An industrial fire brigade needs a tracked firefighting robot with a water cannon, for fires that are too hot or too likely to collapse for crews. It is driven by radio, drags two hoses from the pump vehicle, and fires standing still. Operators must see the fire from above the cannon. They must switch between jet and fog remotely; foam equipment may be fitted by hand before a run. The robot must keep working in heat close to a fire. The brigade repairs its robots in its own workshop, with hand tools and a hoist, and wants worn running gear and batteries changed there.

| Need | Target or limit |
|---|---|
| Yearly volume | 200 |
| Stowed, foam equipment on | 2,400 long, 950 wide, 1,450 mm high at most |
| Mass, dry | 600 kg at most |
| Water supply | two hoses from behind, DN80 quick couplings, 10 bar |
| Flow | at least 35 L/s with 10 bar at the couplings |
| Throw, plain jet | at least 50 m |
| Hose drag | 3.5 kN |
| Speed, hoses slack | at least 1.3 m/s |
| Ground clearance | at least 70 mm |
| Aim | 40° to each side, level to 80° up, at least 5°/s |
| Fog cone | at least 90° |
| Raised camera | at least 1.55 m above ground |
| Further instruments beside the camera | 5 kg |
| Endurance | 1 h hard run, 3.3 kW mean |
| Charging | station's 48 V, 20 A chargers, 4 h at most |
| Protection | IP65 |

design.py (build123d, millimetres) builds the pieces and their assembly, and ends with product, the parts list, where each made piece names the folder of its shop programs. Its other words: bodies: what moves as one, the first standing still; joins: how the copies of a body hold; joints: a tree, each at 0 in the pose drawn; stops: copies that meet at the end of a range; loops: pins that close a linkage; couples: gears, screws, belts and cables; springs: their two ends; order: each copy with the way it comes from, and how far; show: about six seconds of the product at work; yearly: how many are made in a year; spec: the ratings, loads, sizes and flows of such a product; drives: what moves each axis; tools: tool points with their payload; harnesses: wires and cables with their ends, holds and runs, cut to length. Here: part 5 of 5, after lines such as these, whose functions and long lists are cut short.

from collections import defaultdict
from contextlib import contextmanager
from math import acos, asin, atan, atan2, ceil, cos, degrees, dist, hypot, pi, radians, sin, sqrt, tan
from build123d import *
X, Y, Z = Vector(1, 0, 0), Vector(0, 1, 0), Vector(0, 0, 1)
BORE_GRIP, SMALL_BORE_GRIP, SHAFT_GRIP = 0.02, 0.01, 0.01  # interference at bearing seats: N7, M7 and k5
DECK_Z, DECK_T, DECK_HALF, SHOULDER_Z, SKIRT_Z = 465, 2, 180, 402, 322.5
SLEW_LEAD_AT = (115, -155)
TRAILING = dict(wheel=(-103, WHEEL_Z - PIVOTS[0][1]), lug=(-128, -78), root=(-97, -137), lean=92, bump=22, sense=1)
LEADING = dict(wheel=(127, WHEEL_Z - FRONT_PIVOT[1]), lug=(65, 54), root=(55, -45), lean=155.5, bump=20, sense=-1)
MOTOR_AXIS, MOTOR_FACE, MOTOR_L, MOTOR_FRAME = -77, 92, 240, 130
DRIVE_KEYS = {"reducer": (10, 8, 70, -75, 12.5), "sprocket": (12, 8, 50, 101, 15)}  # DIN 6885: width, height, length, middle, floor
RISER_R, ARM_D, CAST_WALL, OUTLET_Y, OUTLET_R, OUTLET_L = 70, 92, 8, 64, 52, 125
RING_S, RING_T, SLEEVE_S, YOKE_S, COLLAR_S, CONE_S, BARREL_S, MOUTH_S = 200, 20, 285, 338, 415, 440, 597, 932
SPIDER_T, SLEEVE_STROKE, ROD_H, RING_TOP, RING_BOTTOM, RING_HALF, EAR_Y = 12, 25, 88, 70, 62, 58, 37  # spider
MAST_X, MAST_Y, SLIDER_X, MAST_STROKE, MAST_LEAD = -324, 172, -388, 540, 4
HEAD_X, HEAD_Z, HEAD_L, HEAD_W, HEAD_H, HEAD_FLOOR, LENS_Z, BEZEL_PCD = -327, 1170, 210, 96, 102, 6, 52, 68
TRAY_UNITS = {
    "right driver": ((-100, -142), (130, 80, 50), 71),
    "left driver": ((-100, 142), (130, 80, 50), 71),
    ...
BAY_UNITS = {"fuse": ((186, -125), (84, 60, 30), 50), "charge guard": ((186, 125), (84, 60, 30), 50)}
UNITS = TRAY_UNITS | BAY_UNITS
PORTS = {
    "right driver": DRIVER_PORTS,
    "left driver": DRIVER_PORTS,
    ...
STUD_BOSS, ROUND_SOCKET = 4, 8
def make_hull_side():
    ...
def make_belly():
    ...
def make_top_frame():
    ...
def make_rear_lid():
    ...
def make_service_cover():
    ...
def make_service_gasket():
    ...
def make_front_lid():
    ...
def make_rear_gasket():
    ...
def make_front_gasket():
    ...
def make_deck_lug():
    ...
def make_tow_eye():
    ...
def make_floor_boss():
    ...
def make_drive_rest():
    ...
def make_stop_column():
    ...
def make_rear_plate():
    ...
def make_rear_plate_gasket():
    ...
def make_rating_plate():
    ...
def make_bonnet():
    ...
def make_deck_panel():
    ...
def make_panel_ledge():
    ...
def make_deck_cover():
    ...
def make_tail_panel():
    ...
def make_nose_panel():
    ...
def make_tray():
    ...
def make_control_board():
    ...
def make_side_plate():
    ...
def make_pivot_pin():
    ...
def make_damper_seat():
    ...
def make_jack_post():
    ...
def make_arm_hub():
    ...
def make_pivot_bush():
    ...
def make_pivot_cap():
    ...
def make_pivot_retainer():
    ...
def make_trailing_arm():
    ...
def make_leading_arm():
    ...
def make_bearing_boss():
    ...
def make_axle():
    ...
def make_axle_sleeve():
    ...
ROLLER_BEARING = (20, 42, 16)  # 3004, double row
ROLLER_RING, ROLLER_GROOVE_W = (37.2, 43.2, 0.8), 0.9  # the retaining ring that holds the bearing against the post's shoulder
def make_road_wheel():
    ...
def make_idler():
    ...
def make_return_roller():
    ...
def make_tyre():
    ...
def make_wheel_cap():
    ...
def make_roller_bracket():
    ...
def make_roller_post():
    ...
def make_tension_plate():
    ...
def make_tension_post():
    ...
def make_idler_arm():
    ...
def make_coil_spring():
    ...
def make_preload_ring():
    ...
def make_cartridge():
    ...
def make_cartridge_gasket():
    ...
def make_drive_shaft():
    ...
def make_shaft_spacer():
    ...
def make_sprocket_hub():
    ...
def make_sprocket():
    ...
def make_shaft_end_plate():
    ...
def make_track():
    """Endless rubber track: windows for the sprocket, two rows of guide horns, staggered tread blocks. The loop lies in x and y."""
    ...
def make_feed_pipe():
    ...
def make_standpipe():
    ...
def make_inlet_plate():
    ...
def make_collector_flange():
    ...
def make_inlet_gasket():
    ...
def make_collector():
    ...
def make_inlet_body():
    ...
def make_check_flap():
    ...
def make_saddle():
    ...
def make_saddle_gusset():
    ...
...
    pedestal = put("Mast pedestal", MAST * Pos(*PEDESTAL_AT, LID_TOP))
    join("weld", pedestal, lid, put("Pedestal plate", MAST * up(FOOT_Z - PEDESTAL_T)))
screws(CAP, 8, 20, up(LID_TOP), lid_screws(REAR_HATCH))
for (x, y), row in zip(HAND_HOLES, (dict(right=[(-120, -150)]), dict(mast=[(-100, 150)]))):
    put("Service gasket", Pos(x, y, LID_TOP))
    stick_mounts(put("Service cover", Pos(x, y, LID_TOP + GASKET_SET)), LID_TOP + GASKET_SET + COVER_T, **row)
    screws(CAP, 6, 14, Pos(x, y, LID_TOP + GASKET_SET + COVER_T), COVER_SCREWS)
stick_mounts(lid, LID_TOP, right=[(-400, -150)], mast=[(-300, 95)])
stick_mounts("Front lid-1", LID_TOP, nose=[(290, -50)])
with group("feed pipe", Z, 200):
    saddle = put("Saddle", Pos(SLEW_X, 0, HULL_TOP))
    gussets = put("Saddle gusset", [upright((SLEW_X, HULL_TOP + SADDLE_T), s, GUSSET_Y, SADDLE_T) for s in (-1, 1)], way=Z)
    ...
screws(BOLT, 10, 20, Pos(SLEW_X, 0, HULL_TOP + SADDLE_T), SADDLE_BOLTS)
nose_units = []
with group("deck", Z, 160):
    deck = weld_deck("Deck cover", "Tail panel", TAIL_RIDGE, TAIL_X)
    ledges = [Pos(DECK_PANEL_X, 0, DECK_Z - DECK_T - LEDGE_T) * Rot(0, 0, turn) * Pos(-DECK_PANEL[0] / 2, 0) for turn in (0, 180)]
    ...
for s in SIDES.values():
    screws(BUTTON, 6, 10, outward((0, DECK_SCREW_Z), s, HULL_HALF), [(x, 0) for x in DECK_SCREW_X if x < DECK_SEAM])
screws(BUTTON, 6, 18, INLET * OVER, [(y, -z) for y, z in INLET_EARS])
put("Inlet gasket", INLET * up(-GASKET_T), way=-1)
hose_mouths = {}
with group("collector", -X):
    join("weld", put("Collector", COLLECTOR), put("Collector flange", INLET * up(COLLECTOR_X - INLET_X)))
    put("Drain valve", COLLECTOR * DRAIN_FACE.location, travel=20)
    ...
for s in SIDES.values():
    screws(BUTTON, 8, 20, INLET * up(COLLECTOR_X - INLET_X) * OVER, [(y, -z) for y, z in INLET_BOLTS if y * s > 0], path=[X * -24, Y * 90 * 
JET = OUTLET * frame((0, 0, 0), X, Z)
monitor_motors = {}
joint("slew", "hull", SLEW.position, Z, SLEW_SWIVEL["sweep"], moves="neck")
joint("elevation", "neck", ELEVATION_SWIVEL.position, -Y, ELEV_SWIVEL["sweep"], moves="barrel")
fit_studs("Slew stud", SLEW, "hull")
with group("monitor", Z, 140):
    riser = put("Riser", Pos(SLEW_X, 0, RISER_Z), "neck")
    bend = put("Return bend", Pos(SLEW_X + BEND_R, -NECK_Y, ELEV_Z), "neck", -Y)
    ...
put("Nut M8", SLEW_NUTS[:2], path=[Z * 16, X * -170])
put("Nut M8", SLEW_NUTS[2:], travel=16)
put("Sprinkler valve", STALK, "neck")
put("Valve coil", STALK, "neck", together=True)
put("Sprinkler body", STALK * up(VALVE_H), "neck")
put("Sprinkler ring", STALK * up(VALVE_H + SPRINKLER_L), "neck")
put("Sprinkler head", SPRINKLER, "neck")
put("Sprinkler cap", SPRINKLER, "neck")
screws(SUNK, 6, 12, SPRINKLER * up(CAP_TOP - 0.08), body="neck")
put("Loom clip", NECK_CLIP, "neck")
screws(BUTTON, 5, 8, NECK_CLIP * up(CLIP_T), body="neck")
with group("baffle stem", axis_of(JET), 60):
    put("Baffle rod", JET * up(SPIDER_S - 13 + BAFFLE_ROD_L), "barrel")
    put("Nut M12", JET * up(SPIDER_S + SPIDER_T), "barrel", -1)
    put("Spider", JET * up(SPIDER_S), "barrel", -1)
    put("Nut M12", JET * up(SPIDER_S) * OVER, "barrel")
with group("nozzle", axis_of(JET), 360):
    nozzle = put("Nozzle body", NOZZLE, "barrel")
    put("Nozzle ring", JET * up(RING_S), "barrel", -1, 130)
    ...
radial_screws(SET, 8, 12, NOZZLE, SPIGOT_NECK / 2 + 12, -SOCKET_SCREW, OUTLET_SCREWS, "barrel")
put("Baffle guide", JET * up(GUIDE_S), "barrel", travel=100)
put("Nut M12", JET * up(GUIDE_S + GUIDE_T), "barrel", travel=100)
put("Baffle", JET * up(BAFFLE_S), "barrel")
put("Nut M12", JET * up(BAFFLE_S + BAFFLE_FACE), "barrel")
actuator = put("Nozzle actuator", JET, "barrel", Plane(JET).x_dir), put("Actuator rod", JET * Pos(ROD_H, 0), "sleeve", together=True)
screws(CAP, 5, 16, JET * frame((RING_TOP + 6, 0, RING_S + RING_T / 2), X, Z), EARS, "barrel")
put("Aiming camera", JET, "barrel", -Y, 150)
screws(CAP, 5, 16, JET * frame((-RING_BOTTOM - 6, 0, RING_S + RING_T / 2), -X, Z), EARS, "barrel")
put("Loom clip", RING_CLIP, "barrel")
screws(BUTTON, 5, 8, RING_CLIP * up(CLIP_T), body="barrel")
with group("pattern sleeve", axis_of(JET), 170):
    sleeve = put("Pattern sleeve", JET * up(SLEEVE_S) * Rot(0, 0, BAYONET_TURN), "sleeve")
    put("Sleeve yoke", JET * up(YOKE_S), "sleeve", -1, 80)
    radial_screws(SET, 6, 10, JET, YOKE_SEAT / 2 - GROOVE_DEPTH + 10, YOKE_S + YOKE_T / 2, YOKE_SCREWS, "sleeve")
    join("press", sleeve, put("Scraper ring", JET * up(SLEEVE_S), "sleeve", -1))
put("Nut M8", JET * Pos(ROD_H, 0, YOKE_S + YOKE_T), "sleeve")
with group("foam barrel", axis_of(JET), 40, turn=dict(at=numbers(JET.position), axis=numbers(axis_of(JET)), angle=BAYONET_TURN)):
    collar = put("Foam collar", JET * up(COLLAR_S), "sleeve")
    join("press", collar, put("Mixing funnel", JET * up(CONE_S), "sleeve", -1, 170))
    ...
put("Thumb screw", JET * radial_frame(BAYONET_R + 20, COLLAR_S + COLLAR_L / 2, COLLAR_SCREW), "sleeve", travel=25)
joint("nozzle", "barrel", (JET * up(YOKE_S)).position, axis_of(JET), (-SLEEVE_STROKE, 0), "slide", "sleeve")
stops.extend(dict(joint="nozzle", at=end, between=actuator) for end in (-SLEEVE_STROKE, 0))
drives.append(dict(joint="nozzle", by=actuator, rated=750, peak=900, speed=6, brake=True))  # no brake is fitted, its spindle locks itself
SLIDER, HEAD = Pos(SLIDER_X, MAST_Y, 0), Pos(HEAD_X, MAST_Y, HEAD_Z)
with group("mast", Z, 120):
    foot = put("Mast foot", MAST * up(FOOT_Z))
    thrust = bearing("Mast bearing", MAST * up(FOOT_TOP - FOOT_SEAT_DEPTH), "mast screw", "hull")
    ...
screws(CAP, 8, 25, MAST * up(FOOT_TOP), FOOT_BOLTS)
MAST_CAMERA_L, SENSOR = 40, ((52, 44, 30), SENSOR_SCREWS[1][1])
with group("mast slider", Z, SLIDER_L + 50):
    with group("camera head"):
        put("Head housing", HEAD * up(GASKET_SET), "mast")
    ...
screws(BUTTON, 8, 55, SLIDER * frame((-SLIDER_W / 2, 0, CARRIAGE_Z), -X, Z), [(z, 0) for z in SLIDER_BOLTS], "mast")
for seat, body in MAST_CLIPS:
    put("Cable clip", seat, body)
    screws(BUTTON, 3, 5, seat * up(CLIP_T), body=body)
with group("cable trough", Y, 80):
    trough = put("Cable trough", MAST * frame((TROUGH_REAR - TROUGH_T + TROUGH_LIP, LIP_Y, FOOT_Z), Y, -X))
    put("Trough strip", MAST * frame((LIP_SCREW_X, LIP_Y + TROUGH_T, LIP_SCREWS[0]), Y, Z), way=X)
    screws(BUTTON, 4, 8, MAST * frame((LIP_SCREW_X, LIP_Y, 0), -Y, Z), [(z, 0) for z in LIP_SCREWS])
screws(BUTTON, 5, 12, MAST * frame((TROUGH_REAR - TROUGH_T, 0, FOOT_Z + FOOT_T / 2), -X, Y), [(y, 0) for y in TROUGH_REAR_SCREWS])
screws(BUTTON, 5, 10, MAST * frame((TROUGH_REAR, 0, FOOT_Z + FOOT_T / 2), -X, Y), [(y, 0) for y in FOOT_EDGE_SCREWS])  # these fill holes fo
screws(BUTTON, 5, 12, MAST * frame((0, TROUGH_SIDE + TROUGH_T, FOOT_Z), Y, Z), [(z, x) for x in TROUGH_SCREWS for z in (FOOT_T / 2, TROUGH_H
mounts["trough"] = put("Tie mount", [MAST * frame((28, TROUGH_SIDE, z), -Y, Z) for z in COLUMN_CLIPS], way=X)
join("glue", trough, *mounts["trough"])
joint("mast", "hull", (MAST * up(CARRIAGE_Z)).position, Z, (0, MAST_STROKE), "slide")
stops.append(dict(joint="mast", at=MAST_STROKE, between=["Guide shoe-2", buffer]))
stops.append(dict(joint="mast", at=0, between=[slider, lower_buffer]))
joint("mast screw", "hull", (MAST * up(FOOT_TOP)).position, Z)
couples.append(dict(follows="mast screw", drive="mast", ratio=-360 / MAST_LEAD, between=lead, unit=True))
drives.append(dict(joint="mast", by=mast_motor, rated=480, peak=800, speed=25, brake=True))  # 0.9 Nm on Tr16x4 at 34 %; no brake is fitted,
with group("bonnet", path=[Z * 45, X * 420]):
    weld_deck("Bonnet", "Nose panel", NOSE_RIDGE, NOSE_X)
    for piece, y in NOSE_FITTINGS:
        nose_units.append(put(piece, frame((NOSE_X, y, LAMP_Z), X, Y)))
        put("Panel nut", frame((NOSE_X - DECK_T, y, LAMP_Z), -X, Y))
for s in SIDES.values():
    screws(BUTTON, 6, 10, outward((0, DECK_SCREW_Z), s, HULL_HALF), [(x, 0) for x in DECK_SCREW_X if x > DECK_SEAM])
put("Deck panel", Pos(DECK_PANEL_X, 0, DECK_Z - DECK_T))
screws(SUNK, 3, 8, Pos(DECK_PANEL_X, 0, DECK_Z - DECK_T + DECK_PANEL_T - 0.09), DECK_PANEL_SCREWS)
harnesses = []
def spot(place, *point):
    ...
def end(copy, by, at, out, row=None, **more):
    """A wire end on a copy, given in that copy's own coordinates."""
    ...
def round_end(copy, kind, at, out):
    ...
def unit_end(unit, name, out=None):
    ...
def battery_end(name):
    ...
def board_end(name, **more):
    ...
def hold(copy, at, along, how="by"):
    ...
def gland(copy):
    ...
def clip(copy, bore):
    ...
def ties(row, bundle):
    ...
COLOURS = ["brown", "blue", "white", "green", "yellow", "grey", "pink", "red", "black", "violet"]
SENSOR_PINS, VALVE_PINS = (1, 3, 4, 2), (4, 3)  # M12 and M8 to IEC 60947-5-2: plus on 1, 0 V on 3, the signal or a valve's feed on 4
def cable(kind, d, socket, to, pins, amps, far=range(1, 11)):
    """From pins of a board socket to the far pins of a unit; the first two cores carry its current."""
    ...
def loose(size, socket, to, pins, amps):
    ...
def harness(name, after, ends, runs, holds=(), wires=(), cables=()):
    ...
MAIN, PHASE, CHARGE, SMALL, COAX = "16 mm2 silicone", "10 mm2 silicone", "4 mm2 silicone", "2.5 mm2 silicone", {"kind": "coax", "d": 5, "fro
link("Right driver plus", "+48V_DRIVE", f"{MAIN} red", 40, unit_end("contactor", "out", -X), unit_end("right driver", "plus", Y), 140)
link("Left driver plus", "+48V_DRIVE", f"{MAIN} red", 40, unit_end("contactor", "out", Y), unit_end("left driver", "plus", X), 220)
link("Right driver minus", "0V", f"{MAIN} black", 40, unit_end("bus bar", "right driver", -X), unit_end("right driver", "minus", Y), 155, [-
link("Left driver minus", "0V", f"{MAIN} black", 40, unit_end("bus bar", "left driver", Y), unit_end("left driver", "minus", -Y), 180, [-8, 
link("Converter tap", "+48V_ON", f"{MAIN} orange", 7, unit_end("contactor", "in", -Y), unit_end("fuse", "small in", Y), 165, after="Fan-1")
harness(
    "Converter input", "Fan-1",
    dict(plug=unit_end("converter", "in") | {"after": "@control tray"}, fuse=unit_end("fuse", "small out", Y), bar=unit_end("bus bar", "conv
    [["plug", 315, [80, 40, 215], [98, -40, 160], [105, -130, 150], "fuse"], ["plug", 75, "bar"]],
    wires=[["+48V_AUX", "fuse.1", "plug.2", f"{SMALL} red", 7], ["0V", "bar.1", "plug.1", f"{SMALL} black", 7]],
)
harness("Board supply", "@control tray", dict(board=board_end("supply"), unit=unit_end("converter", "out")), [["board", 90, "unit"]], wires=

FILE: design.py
harness("Contactor coil", "@control tray", dict(board=board_end("contactor"), unit=unit_end("contactor", "coil")), [["board", 175, [0, -60, 245], "unit"]], wires=loose("AWG22", "contactor", "unit", (1, 2), 0.2))
harness("Radio", "@control tray", dict(board=board_end("radio"), unit=unit_end("radio", "board")), [{"via": ["board", 115, "unit"], "cover": "twisted"}], wires=loose("AWG22", "radio", "unit", (6, 7, 1, 2, 3, 4, 5, 8), 0.7))
FEEDBACK = ["BRAKE+", "BRAKE-", "+5V", "GND", "HALL_U", "HALL_V", "HALL_W", "ENC_A", "ENC_B", "NTC"]
for number, (label, s) in enumerate(SIDES.items(), 1):
    driver, motor = f"{label} driver", f"Traction motor-{number}"
    harness(
        f"{label.title()} driver bus", "@control tray", dict(board=board_end(driver, keyed="length"), unit=unit_end(driver, "bus")),
        [{"via": ["board", 140, "unit"], "cover": "twisted"}], wires=loose("AWG22", driver, "unit", (1, 2, 3, 4), 0.1),
    )
    harness(
        f"{label.title()} motor phases", "Fan-1", dict(motor=end(motor, "lead", (-16, -12 * s, MOTOR_L), Z, X * s, pitch=8), **{phase: unit_end(driver, phase, -X) for phase in "UVW"}),
        [["motor", length, phase] for phase, length in zip("UVW", (62, 56, 62))], wires=[[phase, f"motor.{k + 1}", f"{phase}.1", f"{PHASE} {COLOURS[k]}", 65] for k, phase in enumerate("UVW")],
    )
    cores = [[net, str(k + 1), str(k + 1), COLOURS[k], 0.5 if k < 2 else 0.05] for k, net in enumerate(FEEDBACK)]
    harness(
        f"{label.title()} motor feedback", "Fan-1", dict(motor=end(motor, "lead", (-16, 40 * s, MOTOR_L), Z), unit=unit_end(driver, "feedback")),
        [["motor", 135, "unit"]], cables=[{"kind": "10x0.14 screened cable", "d": 6.4, "from": "motor", "to": "unit", "cores": cores}],
    )
ON_THE_TRAY = {"after": "Fan-1"}  # the next three are laid before the drives go in
harness(
    "Isolator", "Hull gland-1",
    dict(fuse=unit_end("fuse", "out", Y) | ON_THE_TRAY, contactor=unit_end("contactor", "in", -X) | ON_THE_TRAY, **{name: end("Isolator-1", "ring M8", Vector(at) - X * STUD_BOSS, -Z, -X) for name, at in ISOLATOR_STUDS.items()}),
    [["fuse", 310, [60, -100, 235], [-20, -70, 240], "fork"], ["contactor", 135, "fork"], ["fork", 270, [-200, 60, 205], "power tie 1", 210, "power tie 2"], ["power tie 2", 170, "line"], ["power tie 2", 150, "load"]],
    {"fork": dict(at=[-90, -15, 215], along=[-1, 0.6, 0]), **ties("power", 13)},
    [["+48V_FUSED", "fuse.1", "line.1", f"{MAIN} red", 87], ["+48V_ON", "load.1", "contactor.1", f"{MAIN} orange", 87]],
)
STOP_PLUG = [-510, -50, 262]  # an inline pair between the reducers, under the rear hatch: the button comes out with its leads
harness(
    "Stop button", "Hull gland-1", dict(button=end("Stop button-1", "lead", (0, 0, -40), -Z), plug=dict(by="Micro-Fit 2x1", at=STOP_PLUG, out=[-1, 0, 0], row=[0, 1, 0], mates="Rear plate.stop")),
    [["button", 275, [-610, -180, 292], [-620, -130, 282], "plug"]], wires=[[net, f"button.{k + 1}", f"plug.{k + 1}", f"AWG22 {COLOURS[k]}", 0.2] for k, net in enumerate(("+24V", "RUN"))],
)
harness(
    "Rear plate", "Hull gland-1",
    dict(
        board=board_end("panel") | ON_THE_TRAY, fan=end("Fan-1", "lead", (-40, -25, 12), -X) | ON_THE_TRAY, stop=dict(by="Micro-Fit 2x1", at=STOP_PLUG, out=[1, 0, 0], row=[0, 1, 0], mates="Stop button.plug"),
        start=end("Start button-1", "solder", (0, 0, -26), -Z, X, pitch=6), pilot=end("Pilot lamp-1", "solder", (0, 0, -26), -Z, X, pitch=6),
    ),
    [["board", 70, "fork", 105, "panel tie 1"], {"via": ["panel tie 1", 214, "panel tie 2"], "cover": "braid"}, ["fork", 75, "fan"], ["panel tie 2", 215, "start"], ["panel tie 2", 200, "pilot"], ["panel tie 2", 220, [-545, -62, 175], [-470, -50, 225], "stop"]],
    {"fork": dict(at=[-215, -68, 180], along=[-1, 0, -0.3]), **ties("panel", 5)},
    [wire for to, pins in dict(fan=(6, 3), stop=(7, 4), start=(1, 5), pilot=(8, 2)).items() for wire in loose("AWG22", "panel", to, pins, 0.2)],
)
harness(
    "Battery", "Battery-1", dict(plug=battery_end("power"), fuse=unit_end("fuse", "in", X), bar=unit_end("bus bar", "battery", X)),
    [["plug", 180, "fuse"], ["plug", 150, "bar"]], wires=[["+48V", "plug.1", "fuse.1", f"{MAIN} red", 87], ["0V", "plug.2", "bar.1", f"{MAIN} black", 87]],
)
harness(
    "Battery bus", "Battery-1", dict(board=board_end("battery"), unit=battery_end("bus")),
    [{"via": ["board", 380, [-30, -20, 250], "unit"], "cover": "twisted"}], wires=loose("AWG22", "battery", "unit", (1, 2, 3), 0.1),
)
harness(
    "Charge link", "Battery-1", dict(plug=battery_end("charge") | {"keyed": "opposite gender"}, guard=end("Charge guard-1", "lead", (20, 12, UNITS["charge guard"][1][2]), Z, X, pitch=7)),
    [["plug", 145, "guard"]], wires=[["CHARGE_FUSED", "plug.2", "guard.1", f"{CHARGE} red", 20], ["CHARGE-", "plug.1", "guard.2", f"{CHARGE} black", 20]],
)
harness(
    "Charging", "Battery-1", dict(plug=unit_end("charge guard", "socket") | {"keyed": "opposite gender"}, socket=end("Charging socket-1", "screw", (16.5, 0, -27), X, Y, pitch=8)),
    [["plug", 725, [140, 85, 250], [-100, 10, 280], [-260, -10, 270], "charge tie 1", 310, [-600, -40, 190], "socket"]], ties("charge", 9),
    [["CHARGE+", "plug.2", "socket.1", f"{CHARGE} red", 20], ["CHARGE-", "plug.1", "socket.2", f"{CHARGE} black", 20]],
)
MOTOR_CABLE, PAIR_CABLE, CAMERA_CABLE = ("6x0.5 robot cable", 6.7), ("2x0.5 robot cable", 5), ("4x0.25 screened robot cable", 5.3)
aerial_ends = {name: end(f"{name} aerial-1", "SMA", AERIAL_STUD, AERIAL_STUD.normalized(), fitted_in_place=True) for name in ("Control", "Video")}
harness(
    "Slew", "Battery-1",
    dict(board=board_end("slew", fitted_in_place=True), radio=unit_end("radio", "control"), motor=round_end(monitor_motors["slew"][0], *GEARMOTOR_PORT), aerial=aerial_ends["Control"]),
    [["board", 265, "gland", 270, [*SLEW_LEAD_AT, DECK_Z - 20], [*SLEW_LEAD_AT, DECK_Z + 12], "motor"], ["radio", 345, [0, 0, 265], "gland"], ["gland", 165, "right tie 1", 290, "right tie 2", 160, "aerial"]],
    {"gland": gland(glands["right"]), **ties("right", 5)},
    cables=[cable(*MOTOR_CABLE, "slew", "motor", (1, 2, 4, 5, 3, 6), 2.9), COAX],
)
harness(
    "Monitor", "Battery-1",
    dict(
        board=board_end("monitor", fitted_in_place=True), motor=round_end(monitor_motors["elevation"][0], *GEARMOTOR_PORT), valve=round_end("Valve coil-1", *COIL_PORT),
        actuator=round_end("Nozzle actuator-1", *ACTUATOR_PORT), camera=round_end("Aiming camera-1", *AIM_PORT),
    ),
    [
        {"via": ["board", 265, "gland", 135, "deck", 300, [-15, 140, 570], [-5, 90, 640], "neck", 385, "ring"], "cover": "ties"},
        ["neck", 215, [118, 35, 628], [116, -35, 605], "arm", 150, "valve"], ["ring", 195, spot(JET, 60, -105, 250), "actuator"],
        ["ring", 205, spot(JET, -60, -110, 265), "camera"], ["ring", 122, spot(JET, -42, -48, 242), "nozzle", 145, "motor"],
    ],
    {
        "gland": gland(glands["monitor"]), "deck": hold("Loom grommet-1", (0, 0, 0), Z), "neck": clip("Loom clip-1", LOOM_D), "ring": clip("Loom clip-2", LOOM_D),
        "arm": hold(riser, (0, -90, RISER_H - 51), (1, 0.4, 0), "tape"), "nozzle": hold("Nozzle body-1", (-57.5, 0, 240 - OUTLET_L), Y, "tape"),
    },
    cables=[
        cable(*MOTOR_CABLE, "monitor", "motor", (1, 2, 8, 9, 3, 4), 2.9), cable(*PAIR_CABLE, "monitor", "actuator", (6, 7), 0.9, SENSOR_PINS),
        cable(*PAIR_CABLE, "monitor", "valve", (10, 5), 0.5, VALVE_PINS), cable(*CAMERA_CABLE, "monitor", "camera", (11, 12, 13, 14), 0.3, SENSOR_PINS),
    ],
)
harness(
    "Mast", "Battery-1",
    dict(board=board_end("mast", fitted_in_place=True), radio=unit_end("radio", "video"), motor=round_end("Mast motor-1", *MAST_MOTOR_PORT), head=unit_end("gas sensor", "mast"), aerial=aerial_ends["Video"]),
    [
        ["board", 285, [0, 100, 255], "gland", 270, [30, 185, 400], "mast tie 1", 182, [-215, 172, 384], "motor"], ["radio", 150, "gland"], ["mast tie 1", 220, "mast tie 2", 260, "aerial"],
        ["mast tie 1", 275, [-232, 180, 386], "foot", 392, "clip 4", 300, [-310, 250, 980], "trough tie 1"],
        ["trough tie 1", 520, [-275, 262, 650], [-345, 230, 545], "clip 1"], ["clip 1", 241, "clip 2", 221, "clip 3", 73, "floor", 185, spot(HEAD, -40, 20, 78), "head"],
    ],
    {
        "gland": gland(glands["mast"]), **ties("mast", 12), "foot": gland("Mast gland-1"), "floor": gland("Mast gland-2"), **ties("trough", 6),
        **{f"clip {k}": clip(f"Cable clip-{k}", HEAD_CABLE_D) for k in range(1, 5)},
    },
    cables=[cable(*MOTOR_CABLE, "mast", "motor", (1, 2, 7, 8, 3, 4), 1.9), cable("6x0.25 screened chain cable", 6, "mast", "head", (9, 10, 5, 6, 11, 12), 0.5), COAX],
)
NOSE_CABLES = {
    "right lamp": ("2x0.5 cable", 5, (10, 7)), "right sensor": ("3x0.25 cable", 4.3, (11, 4, 1)), "camera": ("4x0.25 screened cable", 5.3, (12, 5, 3, 9)),
    "left sensor": ("3x0.25 cable", 4.3, (13, 6, 2)), "left lamp": ("2x0.5 cable", 5, (14, 8)),
}
harness(
    "Nose", "Battery-1",
    dict(board=board_end("nose", fitted_in_place=True), **{name: round_end(copy, "M12 4", (0, 0, ROUND_SOCKET - 14), -Z) for name, copy in zip(NOSE_CABLES, nose_units)}),
    [{"via": ["board", 295, [0, -105, 225], [88, -146, 275], "gland", 255, "nose tie 1"], "cover": "ties"}, *[["nose tie 1", length, name] for name, length in zip(NOSE_CABLES, (235, 195, 200, 245, 315))]],
    {"gland": gland(glands["front"]), **ties("nose", 13)},
    cables=[cable(kind, d, "nose", name, pins, 0.4, SENSOR_PINS) for name, (kind, d, pins) in NOSE_CABLES.items()],
)

for number, name in enumerate(("rear", "front"), 1):
    harness(
        f"Mast camera, {name}", "Sunk screw M3x16-8", dict(hub=unit_end("gas sensor", name), camera=end(f"Mast camera-{number}", "lead", (0, 0, 0), -Z)), [{"via": ["hub", 110, "camera"], "cover": "twisted"}],
        wires=[[net, f"hub.{k + 1}", f"camera.{k + 1}", f"AWG28 {COLOURS[k]}", 0.15] for k, net in enumerate(("+24V", "GND", "VIDEO", "VIDEO_GND"))],
    )


def copies(name, piece):
    return [place * piece for place in places[name]]


if __name__ == "__main__":
    assembly = Compound(children=[
        *copies("Hull side", make_hull_side()),  # Hull side
        *copies("Belly", make_belly()),  # Belly
        *copies("Top frame", make_top_frame()),  # Top frame
        *copies("Rear lid", make_rear_lid()),  # Rear lid
        *copies("Front lid", make_front_lid()),  # Front lid
        *copies("Service cover", make_service_cover()),  # Service cover
        *copies("Deck lug", make_deck_lug()),  # Deck lug
        *copies("Tow eye", make_tow_eye()),  # Tow eye
        *copies("Floor boss", make_floor_boss()),  # Floor boss
        *copies("Drive rest", make_drive_rest()),  # Drive rest
        *copies("Deck cover", make_deck_cover()),  # Deck cover
        *copies("Tail panel", make_tail_panel()),  # Tail panel
        *copies("Bonnet", make_bonnet()),  # Bonnet
        *copies("Nose panel", make_nose_panel()),  # Nose panel
        *copies("Deck panel", make_deck_panel()),  # Deck panel
        *copies("Panel ledge", make_panel_ledge()),  # Panel ledge
        *copies("Stop column", make_stop_column()),  # Stop column
        *copies("Rear plate", make_rear_plate()),  # Rear plate
        *copies("Rating plate", make_rating_plate()),  # Rating plate
        *copies("Feed pipe", make_feed_pipe()),  # Feed pipe
        *copies("Standpipe", make_standpipe()),  # Standpipe
        *copies("Saddle", make_saddle()),  # Saddle
        *copies("Saddle gusset", make_saddle_gusset()),  # Saddle gusset
        *copies("Check flap", make_check_flap()),  # Check flap
        *copies("Spider", make_spider()),  # Spider
        *copies("Baffle", make_baffle()),  # Baffle
        *copies("Baffle guide", make_baffle_guide()),  # Baffle guide
        *copies("Scraper ring", make_scraper_ring()),  # Scraper ring
        *copies("Sleeve yoke", make_sleeve_yoke()),  # Sleeve yoke
        *copies("Foam barrel", make_foam_barrel()),  # Foam barrel
        *copies("Sprinkler ring", make_sprinkler_ring()),  # Sprinkler ring
        *copies("Pivot retainer", make_pivot_retainer()),  # Pivot retainer
        *copies("Axle sleeve", make_axle_sleeve()),  # Axle sleeve
        *copies("Shaft spacer", make_shaft_spacer()),  # Shaft spacer
        *copies("Inlet plate", make_inlet_plate()),  # Inlet plate
        *copies("Deck flange", make_deck_flange()),  # Deck flange
        *copies("Side plate", make_side_plate()),  # Side plate
        *copies("Pivot pin", make_pivot_pin()),  # Pivot pin
        *copies("Damper seat", make_damper_seat()),  # Damper seat
        *copies("Jack post", make_jack_post()),  # Jack post
        *copies("Arm hub", make_arm_hub()),  # Arm hub
        *copies("Trailing arm", make_trailing_arm()),  # Trailing arm
        *copies("Leading arm", make_leading_arm()),  # Leading arm
        *copies("Bearing boss", make_bearing_boss()),  # Bearing boss
        *copies("Roller bracket", make_roller_bracket()),  # Roller bracket
        *copies("Roller post", make_roller_post()),  # Roller post
        *copies("Tension plate", make_tension_plate()),  # Tension plate
        *copies("Tension post", make_tension_post()),  # Tension post
        *copies("Idler arm", make_idler_arm()),  # Idler arm
        *copies("Sprocket", make_sprocket()),  # Sprocket
        *copies("Sprocket hub", make_sprocket_hub()),  # Sprocket hub
        *copies("Cartridge", make_cartridge()),  # Cartridge
        *copies("Road wheel", make_road_wheel()),  # Road wheel
        *copies("Idler", make_idler()),  # Idler
        *copies("Pivot cap", make_pivot_cap()),  # Pivot cap
        *copies("Wheel cap", make_wheel_cap()),  # Wheel cap
        *copies("Shaft end plate", make_shaft_end_plate()),  # Shaft end plate
        *copies("Mast pedestal", make_mast_pedestal()),  # Mast pedestal
        *copies("Pedestal plate", make_pedestal_plate()),  # Pedestal plate
        *copies("Axle", make_axle()),  # Axle
        *copies("Drive shaft", make_drive_shaft()),  # Drive shaft
        *copies("Worm", make_worm()),  # Worm
        *copies("Pivot bush", make_pivot_bush()),  # Pivot bush
        *copies("Worm wheel", make_worm_wheel()),  # Worm wheel
        *copies("Return roller", make_return_roller()),  # Return roller
        *copies("Guide shoe", make_guide_shoe()),  # Guide shoe
        *copies("Trough strip", make_trough_strip()),  # Trough strip
        *copies("Tyre", make_tyre()),  # Tyre
        *copies("Rear gasket", make_rear_gasket()),  # Rear gasket
        *copies("Front gasket", make_front_gasket()),  # Front gasket
        *copies("Service gasket", make_service_gasket()),  # Service gasket
        *copies("Rear plate gasket", make_rear_plate_gasket()),  # Rear plate gasket
        *copies("Cartridge gasket", make_cartridge_gasket()),  # Cartridge gasket
        *copies("Head gasket", make_head_gasket()),  # Head gasket
        *copies("Inlet gasket", make_inlet_gasket()),  # Inlet gasket
        *copies("Collector", make_collector()),  # Collector
        *copies("Riser", make_riser()),  # Riser
        *copies("Return bend", make_return_bend()),  # Return bend
        *copies("Outlet elbow", make_outlet_elbow()),  # Outlet elbow
        *copies("Intake cone", make_intake_cone()),  # Intake cone
        *copies("Head housing", make_head_housing()),  # Head housing
        *copies("Worm housing", make_worm_housing()),  # Worm housing
        *copies("Slew cover", make_slew_cover()),  # Slew cover
        *copies("Elevation cover", make_elevation_cover()),  # Elevation cover
        *copies("Slew journal", make_slew_journal()),  # Slew journal
        *copies("Elevation journal", make_elevation_journal()),  # Elevation journal
        *copies("Foam collar", make_foam_collar()),  # Foam collar
        *copies("Collector flange", make_collector_flange()),  # Collector flange
        *copies("Mast slider", make_mast_slider()),  # Mast slider
        *copies("Slider block", make_slider_block()),  # Slider block
        *copies("Head bracket", make_head_bracket()),  # Head bracket
        *copies("Slew spacer", make_slew_spacer()),  # Slew spacer
        *copies("Carriage", make_carriage()),  # Carriage
        *copies("Bezel", make_bezel()),  # Bezel
        *copies("Inlet body", make_inlet_body()),  # Inlet body
        *copies("Worm cap", make_worm_cap()),  # Worm cap
        *copies("Slew worm cap", make_slew_worm_cap()),  # Slew worm cap
        *copies("Motor adapter", make_motor_adapter()),  # Motor adapter
        *copies("Nozzle body", make_nozzle_body()),  # Nozzle body
        *copies("Pattern sleeve", make_pattern_sleeve()),  # Pattern sleeve
        *copies("Nozzle ring", make_nozzle_ring()),  # Nozzle ring
        *copies("Mouth rim", make_mouth_rim()),  # Mouth rim
        *copies("Preload ring", make_preload_ring()),  # Preload ring
        *copies("Sprinkler body", make_sprinkler_body()),  # Sprinkler body
        *copies("Sprinkler head", make_sprinkler_head()),  # Sprinkler head
        *copies("Sprinkler cap", make_sprinkler_cap()),  # Sprinkler cap
        *copies("Mast foot", make_mast_foot()),  # Mast foot
        *copies("Mast cap", make_mast_cap()),  # Mast cap
        *copies("Slider rest", make_slider_rest()),  # Slider rest
        *copies("Mast column", make_mast_column()),  # Mast column
        *copies("Cable trough", make_cable_trough()),  # Cable trough
        *copies("Head floor", make_head_floor()),  # Head floor
        *copies("Tray", make_tray()),  # Tray
        *copies("Mixing funnel", make_mixing_funnel()),  # Mixing funnel
        *copies("Control board", make_control_board()),  # Control board
        *copies("Coil spring", make_coil_spring()),  # Coil spring
        *copies("Wheel bearing inner", make_race(BEARINGS["Wheel bearing"][1], outer=False)),  # Wheel bearing inner
        *copies("Wheel bearing outer", make_race(BEARINGS["Wheel bearing"][1], outer=True)),  # Wheel bearing outer
        *copies("Roller bearing inner", make_race(ROLLER_BEARING, outer=False)),  # Roller bearing inner
        *copies("Roller bearing outer", make_race(ROLLER_BEARING, outer=True)),  # Roller bearing outer
        *copies("Drive bearing inner", make_race(BEARINGS["Drive bearing"][1], outer=False)),  # Drive bearing inner
        *copies("Drive bearing outer", make_race(BEARINGS["Drive bearing"][1], outer=True)),  # Drive bearing outer
        *copies("Swivel bearing inner", make_race(BEARINGS["Swivel bearing"][1], outer=False)),  # Swivel bearing inner
        *copies("Swivel bearing outer", make_race(BEARINGS["Swivel bearing"][1], outer=True)),  # Swivel bearing outer
        *copies("Worm bearing inner", make_race(BEARINGS["Worm bearing"][1], outer=False)),  # Worm bearing inner
        *copies("Worm bearing outer", make_race(BEARINGS["Worm bearing"][1], outer=True)),  # Worm bearing outer
        *copies("Mast bearing inner", make_race(BEARINGS["Mast bearing"][1], outer=False)),  # Mast bearing inner
        *copies("Mast bearing outer", make_race(BEARINGS["Mast bearing"][1], outer=True)),  # Mast bearing outer
        *copies("Track", make_track()),  # Track
        *copies("Reducer case", make_reducer_case()),  # Reducer case
        *copies("Reducer output", make_reducer_output()),  # Reducer output
        *copies("Reducer pinion", make_reducer_pinion()),  # Reducer pinion
        *copies("Traction motor", make_traction_motor()),  # Traction motor
        *copies("Traction rotor", make_traction_rotor()),  # Traction rotor
        *copies("Damper body", make_damper_body()),  # Damper body
        *copies("Damper rod", make_damper_rod(TRAILING)),  # Damper rod
        *copies("Front damper rod", make_damper_rod(LEADING)),  # Front damper rod
        *copies("Monitor motor", make_gearmotor()),  # Monitor motor
        *copies("Monitor motor output", make_gearmotor_output()),  # Monitor motor output
        *copies("Mast motor", make_mast_motor()),  # Mast motor
        *copies("Mast motor output", make_gearmotor_output()),  # Mast motor output
        *copies("Lead screw", make_lead_screw()),  # Lead screw
        *copies("Lead nut", make_ring(16.1, NUT_D, NUT_L)),  # Lead nut
        *copies("Slider rail", make_slider_rail()),  # Slider rail
        *copies("Rail glider", make_rail_glider()),  # Rail glider
        *copies("Nozzle actuator", make_nozzle_actuator()),  # Nozzle actuator
        *copies("Actuator rod", make_actuator_rod()),  # Actuator rod
        *copies("Aiming camera", make_aiming_camera()),  # Aiming camera
        *copies("Sprinkler valve", make_sprinkler_valve()),  # Sprinkler valve
        *copies("Valve coil", make_valve_coil()),  # Valve coil
        *copies("Drain valve", make_drain_valve()),  # Drain valve
        *copies("Swivel bend", make_swivel_bend()),  # Swivel bend
        *copies("Hose coupling", make_hose_coupling()),  # Hose coupling
        *copies("Coupling seal", make_ring(62, 80, 10)),  # Coupling seal
        *copies("Control aerial", make_aerial(885, [470])),  # Control aerial
        *copies("Video aerial", make_aerial(765, [232, 530])),  # Video aerial
        *copies("Stop button", make_stop_button()),  # Stop button
        *copies("Isolator", make_isolator()),  # Isolator
        *copies("Isolator ring", make_isolator_ring()),  # Isolator ring
        *copies("Start button", make_panel_device(24, 8, 16, 26)),  # Start button
        *copies("Pilot lamp", make_panel_device(24, 8, 16, 26)),  # Pilot lamp
        *copies("Charging socket", make_charging_socket()),  # Charging socket
        *copies("Head lamp", make_panel_device(62, 42, 16, 14)),  # Head lamp
        *copies("Front camera", make_panel_device(54, 48, 16, 14)),  # Front camera
        *copies("Obstacle sensor", make_panel_device(30, 20, 16, 14)),  # Obstacle sensor
        *copies("Battery", make_battery()),  # Battery
        *copies("Traction driver", make_flanged_unit(*TRAY_UNITS["right driver"][1:], PORTS["right driver"], fins=10)),  # Traction driver
        *copies("Contactor", make_flanged_unit(*TRAY_UNITS["contactor"][1:], PORTS["contactor"], corner=26)),  # Contactor
        *copies("Main fuse", make_flanged_unit(*BAY_UNITS["fuse"][1:], PORTS["fuse"], hole=6.6)),  # Main fuse
        *copies("Charge guard", make_flanged_unit(*BAY_UNITS["charge guard"][1:], PORTS["charge guard"], hole=6.6)),  # Charge guard
        *copies("Bus bar", make_flanged_unit(*TRAY_UNITS["bus bar"][1:], PORTS["bus bar"])),  # Bus bar
        *copies("Converter", make_flanged_unit(*TRAY_UNITS["converter"][1:], PORTS["converter"], fins=5)),  # Converter
        *copies("Radio", make_flanged_unit(*TRAY_UNITS["radio"][1:], PORTS["radio"])),  # Radio
        *copies("Fan", make_fan()),  # Fan
        *copies("Mast camera", make_ring(0, CAMERA_D, MAST_CAMERA_L)),  # Mast camera
        *copies("Camera window", make_ring(0, CAMERA_D, WINDOW_T)),  # Camera window
        *copies("Gas sensor", make_flanged_unit(*SENSOR, PORTS["gas sensor"], well=GAS_PORT + 9)),  # Gas sensor
        *copies("Gas inlet", make_panel_device(32, 5, GAS_PORT, HEAD_FLOOR)),  # Gas inlet
        *copies("Breather", make_panel_device(18, 8, 12, 10)),  # Breather
        *copies("Grease nipple", make_grease_nipple()),  # Grease nipple
        *copies("Thumb screw", make_thumb_screw()),  # Thumb screw
        *copies("Guide ring", make_circlip(95, SLEEVE_BORE - 0.06, GUIDE_RING_W)),  # Guide ring
        *copies("Worm shim", make_ring(22, 31.9, SHIM_T)),  # Worm shim
        *copies("Mast shim", make_ring(10, 16, SHIM_T)),  # Mast shim
        *copies("Mast seal", make_ring(14, 26, MAST_SEAL_T)),  # Mast seal
        *copies("Shaft seal", make_ring(50, 80, 8)),  # Shaft seal
        *copies("Shaft circlip", make_circlip(37.5, 47, 1.75)),  # Shaft circlip
        *copies("Swivel circlip", make_circlip(81.5, 93, 3)),  # Swivel circlip
        *copies("Roller circlip", make_circlip(*ROLLER_RING)),  # Roller circlip
        *copies("Reducer key", make_key(*DRIVE_KEYS["reducer"])),  # Reducer key
        *copies("Sprocket key", make_key(*DRIVE_KEYS["sprocket"])),  # Sprocket key
        *copies("Swivel key", make_key(*SWIVEL_KEY)),  # Swivel key
        *copies("Clevis bolt", make_shoulder_screw()),  # Clevis bolt
        *copies("Seat washer", make_ring(8.4, 24, 2)),  # Seat washer
        *copies("Axle nut", make_axle_nut()),  # Axle nut
        *copies("Sealing washer", make_ring(10.7, 16, 1.5)),  # Sealing washer
        *copies("Socket nut", make_nut(36, 6)),  # Socket nut
        *copies("Hull gland", make_gland(25, LOOM_D, 12, 30)),  # Hull gland
        *copies("Board spacer", make_board_spacer()),  # Board spacer
        *copies("Loom grommet", make_grommet(22, LOOM_D, DECK_T)),  # Loom grommet
        *copies("Lead grommet", make_grommet(12, 7, DECK_T)),  # Lead grommet
        *copies("Mast buffer", make_ring(28, 40, 4)),  # Mast buffer
        *copies("Tie mount", make_tie_mount()),  # Tie mount
        *copies("Loom clip", make_cable_clip(LOOM_D)),  # Loom clip
        *copies("Cable clip", make_cable_clip(HEAD_CABLE_D, 3)),  # Cable clip
        *copies("Spigot seal", make_o_ring(79, 3)),  # Spigot seal
        *copies("Swivel seal", make_o_ring(75, 3)),  # Swivel seal
        *copies("Sleeve seal", make_o_ring(95, 3)),  # Sleeve seal
        *copies("Bezel seal", make_o_ring(52, 2)),  # Bezel seal
        *copies("Cover seal", make_o_ring(89, 2)),  # Cover seal
        *copies("Dirt seal", make_o_ring(42, 3.5)),  # Dirt seal
        *copies("Panel nut", make_nut(16, 8)),  # Panel nut
        *copies("Aerial nut", make_nut(12, 6)),  # Aerial nut
        *copies("Nut M8", make_nut(8, 6.8)),  # Nut M8
        *copies("Nut M10", make_nut(10, 8.4)),  # Nut M10
        *copies("Nut M12", make_nut(12, 10.8)),  # Nut M12
        *copies("Washer M10", make_ring(10.5, 20, 2)),  # Washer M10
        *copies("Clinch nut", make_clinch_nut()),  # Clinch nut
        *copies("Flap pin", make_ring(0, 6, 70)),  # Flap pin
        *copies("Stop pin", make_ring(0, STOP_PIN + SHAFT_GRIP, STOP_PIN_L)),  # Stop pin
        *copies("Neck dowel", make_ring(0, 6 + SHAFT_GRIP, 16)),  # Neck dowel
        *copies("Bayonet pin", make_ring(0, 8 + SHAFT_GRIP, 18)),  # Bayonet pin
        *copies("Baffle rod", make_stud(12, BAFFLE_ROD_L)),  # Baffle rod
        *copies("Slew stud", make_stud(8, STUD_L["Slew stud"])),  # Slew stud
        *copies("Elevation stud", make_stud(8, STUD_L["Elevation stud"])),  # Elevation stud
        *copies("Mast gland", make_gland(16, HEAD_CABLE_D, 8, 25)),  # Mast gland
        *copies("Button screw M5x10", make_screw("ISO7380", 5, 10)),  # Button screw M5x10
        *copies("Button screw M3x8", make_screw("ISO7380", 3, 8)),  # Button screw M3x8
        *copies("Bolt M10x22", make_screw("ISO4017", 10, 22)),  # Bolt M10x22
        *copies("Cap screw M8x25", make_screw("ISO4762", 8, 25)),  # Cap screw M8x25
        *copies("Cap screw M6x20 black", make_screw("ISO4762", 6, 20)),  # Cap screw M6x20 black
        *copies("Cap screw M10x40 black", make_screw("ISO4762", 10, 40)),  # Cap screw M10x40 black
        *copies("Bolt M12x30 black", make_screw("ISO4017", 12, 30)),  # Bolt M12x30 black
        *copies("Button screw M6x16", make_screw("ISO7380", 6, 16)),  # Button screw M6x16
        *copies("Bolt M10x25", make_screw("ISO4017", 10, 25)),  # Bolt M10x25
        *copies("Bolt M12x100 black", make_screw("ISO4017", 12, 100)),  # Bolt M12x100 black
        *copies("Bolt M10x70", make_screw("ISO4017", 10, 70)),  # Bolt M10x70
        *copies("Cap screw M8x35 black", make_screw("ISO4762", 8, 35)),  # Cap screw M8x35 black
        *copies("Bolt M10x20", make_screw("ISO4017", 10, 20)),  # Bolt M10x20
        *copies("Button screw M6x12", make_screw("ISO7380", 6, 12)),  # Button screw M6x12
        *copies("Bolt M8x16", make_screw("ISO4017", 8, 16)),  # Bolt M8x16
        *copies("Cap screw M4x8", make_screw("ISO4762", 4, 8)),  # Cap screw M4x8
        *copies("Cap screw M3x6", make_screw("ISO4762", 3, 6)),  # Cap screw M3x6
        *copies("Cap screw M6x16", make_screw("ISO4762", 6, 16)),  # Cap screw M6x16
        *copies("Cap screw M4x30", make_screw("ISO4762", 4, 30)),  # Cap screw M4x30
        *copies("Cap screw M8x20", make_screw("ISO4762", 8, 20)),  # Cap screw M8x20
        *copies("Cap screw M6x14", make_screw("ISO4762", 6, 14)),  # Cap screw M6x14
        *copies("Button screw M6x10", make_screw("ISO7380", 6, 10)),  # Button screw M6x10
        *copies("Button screw M6x18", make_screw("ISO7380", 6, 18)),  # Button screw M6x18
        *copies("Set screw M8x12", make_screw("ISO4026", 8, 12)),  # Set screw M8x12
        *copies("Button screw M8x20", make_screw("ISO7380", 8, 20)),  # Button screw M8x20
        *copies("Sunk screw M4x12", make_screw("ISO10642", 4, 12)),  # Sunk screw M4x12
        *copies("Sunk screw M4x25", make_screw("ISO10642", 4, 25)),  # Sunk screw M4x25
        *copies("Set screw M5x5", make_screw("ISO4026", 5, 5)),  # Set screw M5x5
        *copies("Button screw M5x8", make_screw("ISO7380", 5, 8)),  # Button screw M5x8
        *copies("Cap screw M5x16", make_screw("ISO4762", 5, 16)),  # Cap screw M5x16
        *copies("Set screw M6x10", make_screw("ISO4026", 6, 10)),  # Set screw M6x10
        *copies("Set screw M6x8", make_screw("ISO4026", 6, 8)),  # Set screw M6x8
        *copies("Cap screw M4x20", make_screw("ISO4762", 4, 20)),  # Cap screw M4x20
        *copies("Sunk screw M6x30", make_screw("ISO10642", 6, 30)),  # Sunk screw M6x30
        *copies("Set screw M5x6", make_screw("ISO4026", 5, 6)),  # Set screw M5x6
        *copies("Sunk screw M4x16", make_screw("ISO10642", 4, 16)),  # Sunk screw M4x16
        *copies("Button screw M6x35", make_screw("ISO7380", 6, 35)),  # Button screw M6x35
        *copies("Set screw M4x4", make_screw("ISO4026", 4, 4)),  # Set screw M4x4
        *copies("Sunk screw M3x16", make_screw("ISO10642", 3, 16)),  # Sunk screw M3x16
        *copies("Sunk screw M4x14", make_screw("ISO10642", 4, 14)),  # Sunk screw M4x14
        *copies("Cap screw M5x18", make_screw("ISO4762", 5, 18)),  # Cap screw M5x18
        *copies("Button screw M8x55", make_screw("ISO7380", 8, 55)),  # Button screw M8x55
        *copies("Button screw M3x5", make_screw("ISO7380", 3, 5)),  # Button screw M3x5
        *copies("Button screw M5x12", make_screw("ISO7380", 5, 12)),  # Button screw M5x12
        *copies("Sunk screw M3x8", make_screw("ISO10642", 3, 8)),  # Sunk screw M3x8
        *copies("Sunk screw M6x12", make_screw("ISO10642", 6, 12)),  # Sunk screw M6x12
        *copies("Button screw M4x6", make_screw("ISO7380", 4, 6)),  # Button screw M4x6
        *copies("Button screw M4x8", make_screw("ISO7380", 4, 8)),  # Button screw M4x8
    ])

product = {
    "name": "Tracked firefighting robot",
    "yearly": 200,
    "pieces": pieces,
    "bodies": dict(bodies),
    "joins": joins,
    "joints": joints,
    "stops": stops,
    "loops": loops,
    "couples": couples,
    "springs": springs,
    "drives": drives,
    "tools": [
        {"on": "Mouth rim-1", "at": spot(JET, 0, 0, MOUTH_S), "payload_kg": 2},  # water and foam along the barrel, taken at its mouth
        {"on": "Head housing-1", "at": [HEAD_X, MAST_Y, HEAD_Z + HEAD_H], "payload_kg": 5},  # further instruments
    ],
    "harnesses": harnesses,
    "order": benches[0],
    "show": [
        {"move": {"right sprocket": 360, "left sprocket": 360}, "seconds": 1.5},
        {"move": {"mast": MAST_STROKE, "elevation": 40}, "seconds": 1.5},
        {"move": {"slew": 40, "nozzle": -SLEEVE_STROKE}, "seconds": 1},
        {"move": {"slew": -40, "elevation": 15}, "seconds": 1.5},
        {"move": {"slew": 0, "elevation": 0, "nozzle": 0, "mast": 0}, "seconds": 1},
    ],
    "spec": {
        "grams": 506000,
        "size": [None, 820, 1300],
        "volts": 48,
        "watts": 3300,  # the mean of a hard run; the drivers limit it to 4,200
        "ip": 65,
        "run_hours": 1,
        "flows": [
            {"of": "water", "bar": 10, "in": spot(mouth, 0, 0, 22), "out": spot(JET, 25, 0, BAFFLE_S - 20), "open": {f"{label} flap": 65}, "bore": 25} for label, mouth in hose_mouths.items()
        ],
        "loads": [
            {"on": "Nozzle body-1", "newtons": 3600, "way": numbers(-axis_of(JET)), "at": spot(JET, 0, 0, COLLAR_S)},  # twice the jet's reaction, for pressure surges; gussets and saddle take it into the top frame
            {"on": "Tow eye-1", "newtons": 3600, "way": [-1, 0, 0]},
            *[{"in": f"{piece}-1", "bar": 10} for piece in ("Collector", "Feed pipe", "Riser", "Return bend", "Outlet elbow", "Nozzle body")],
        ],
    },
}
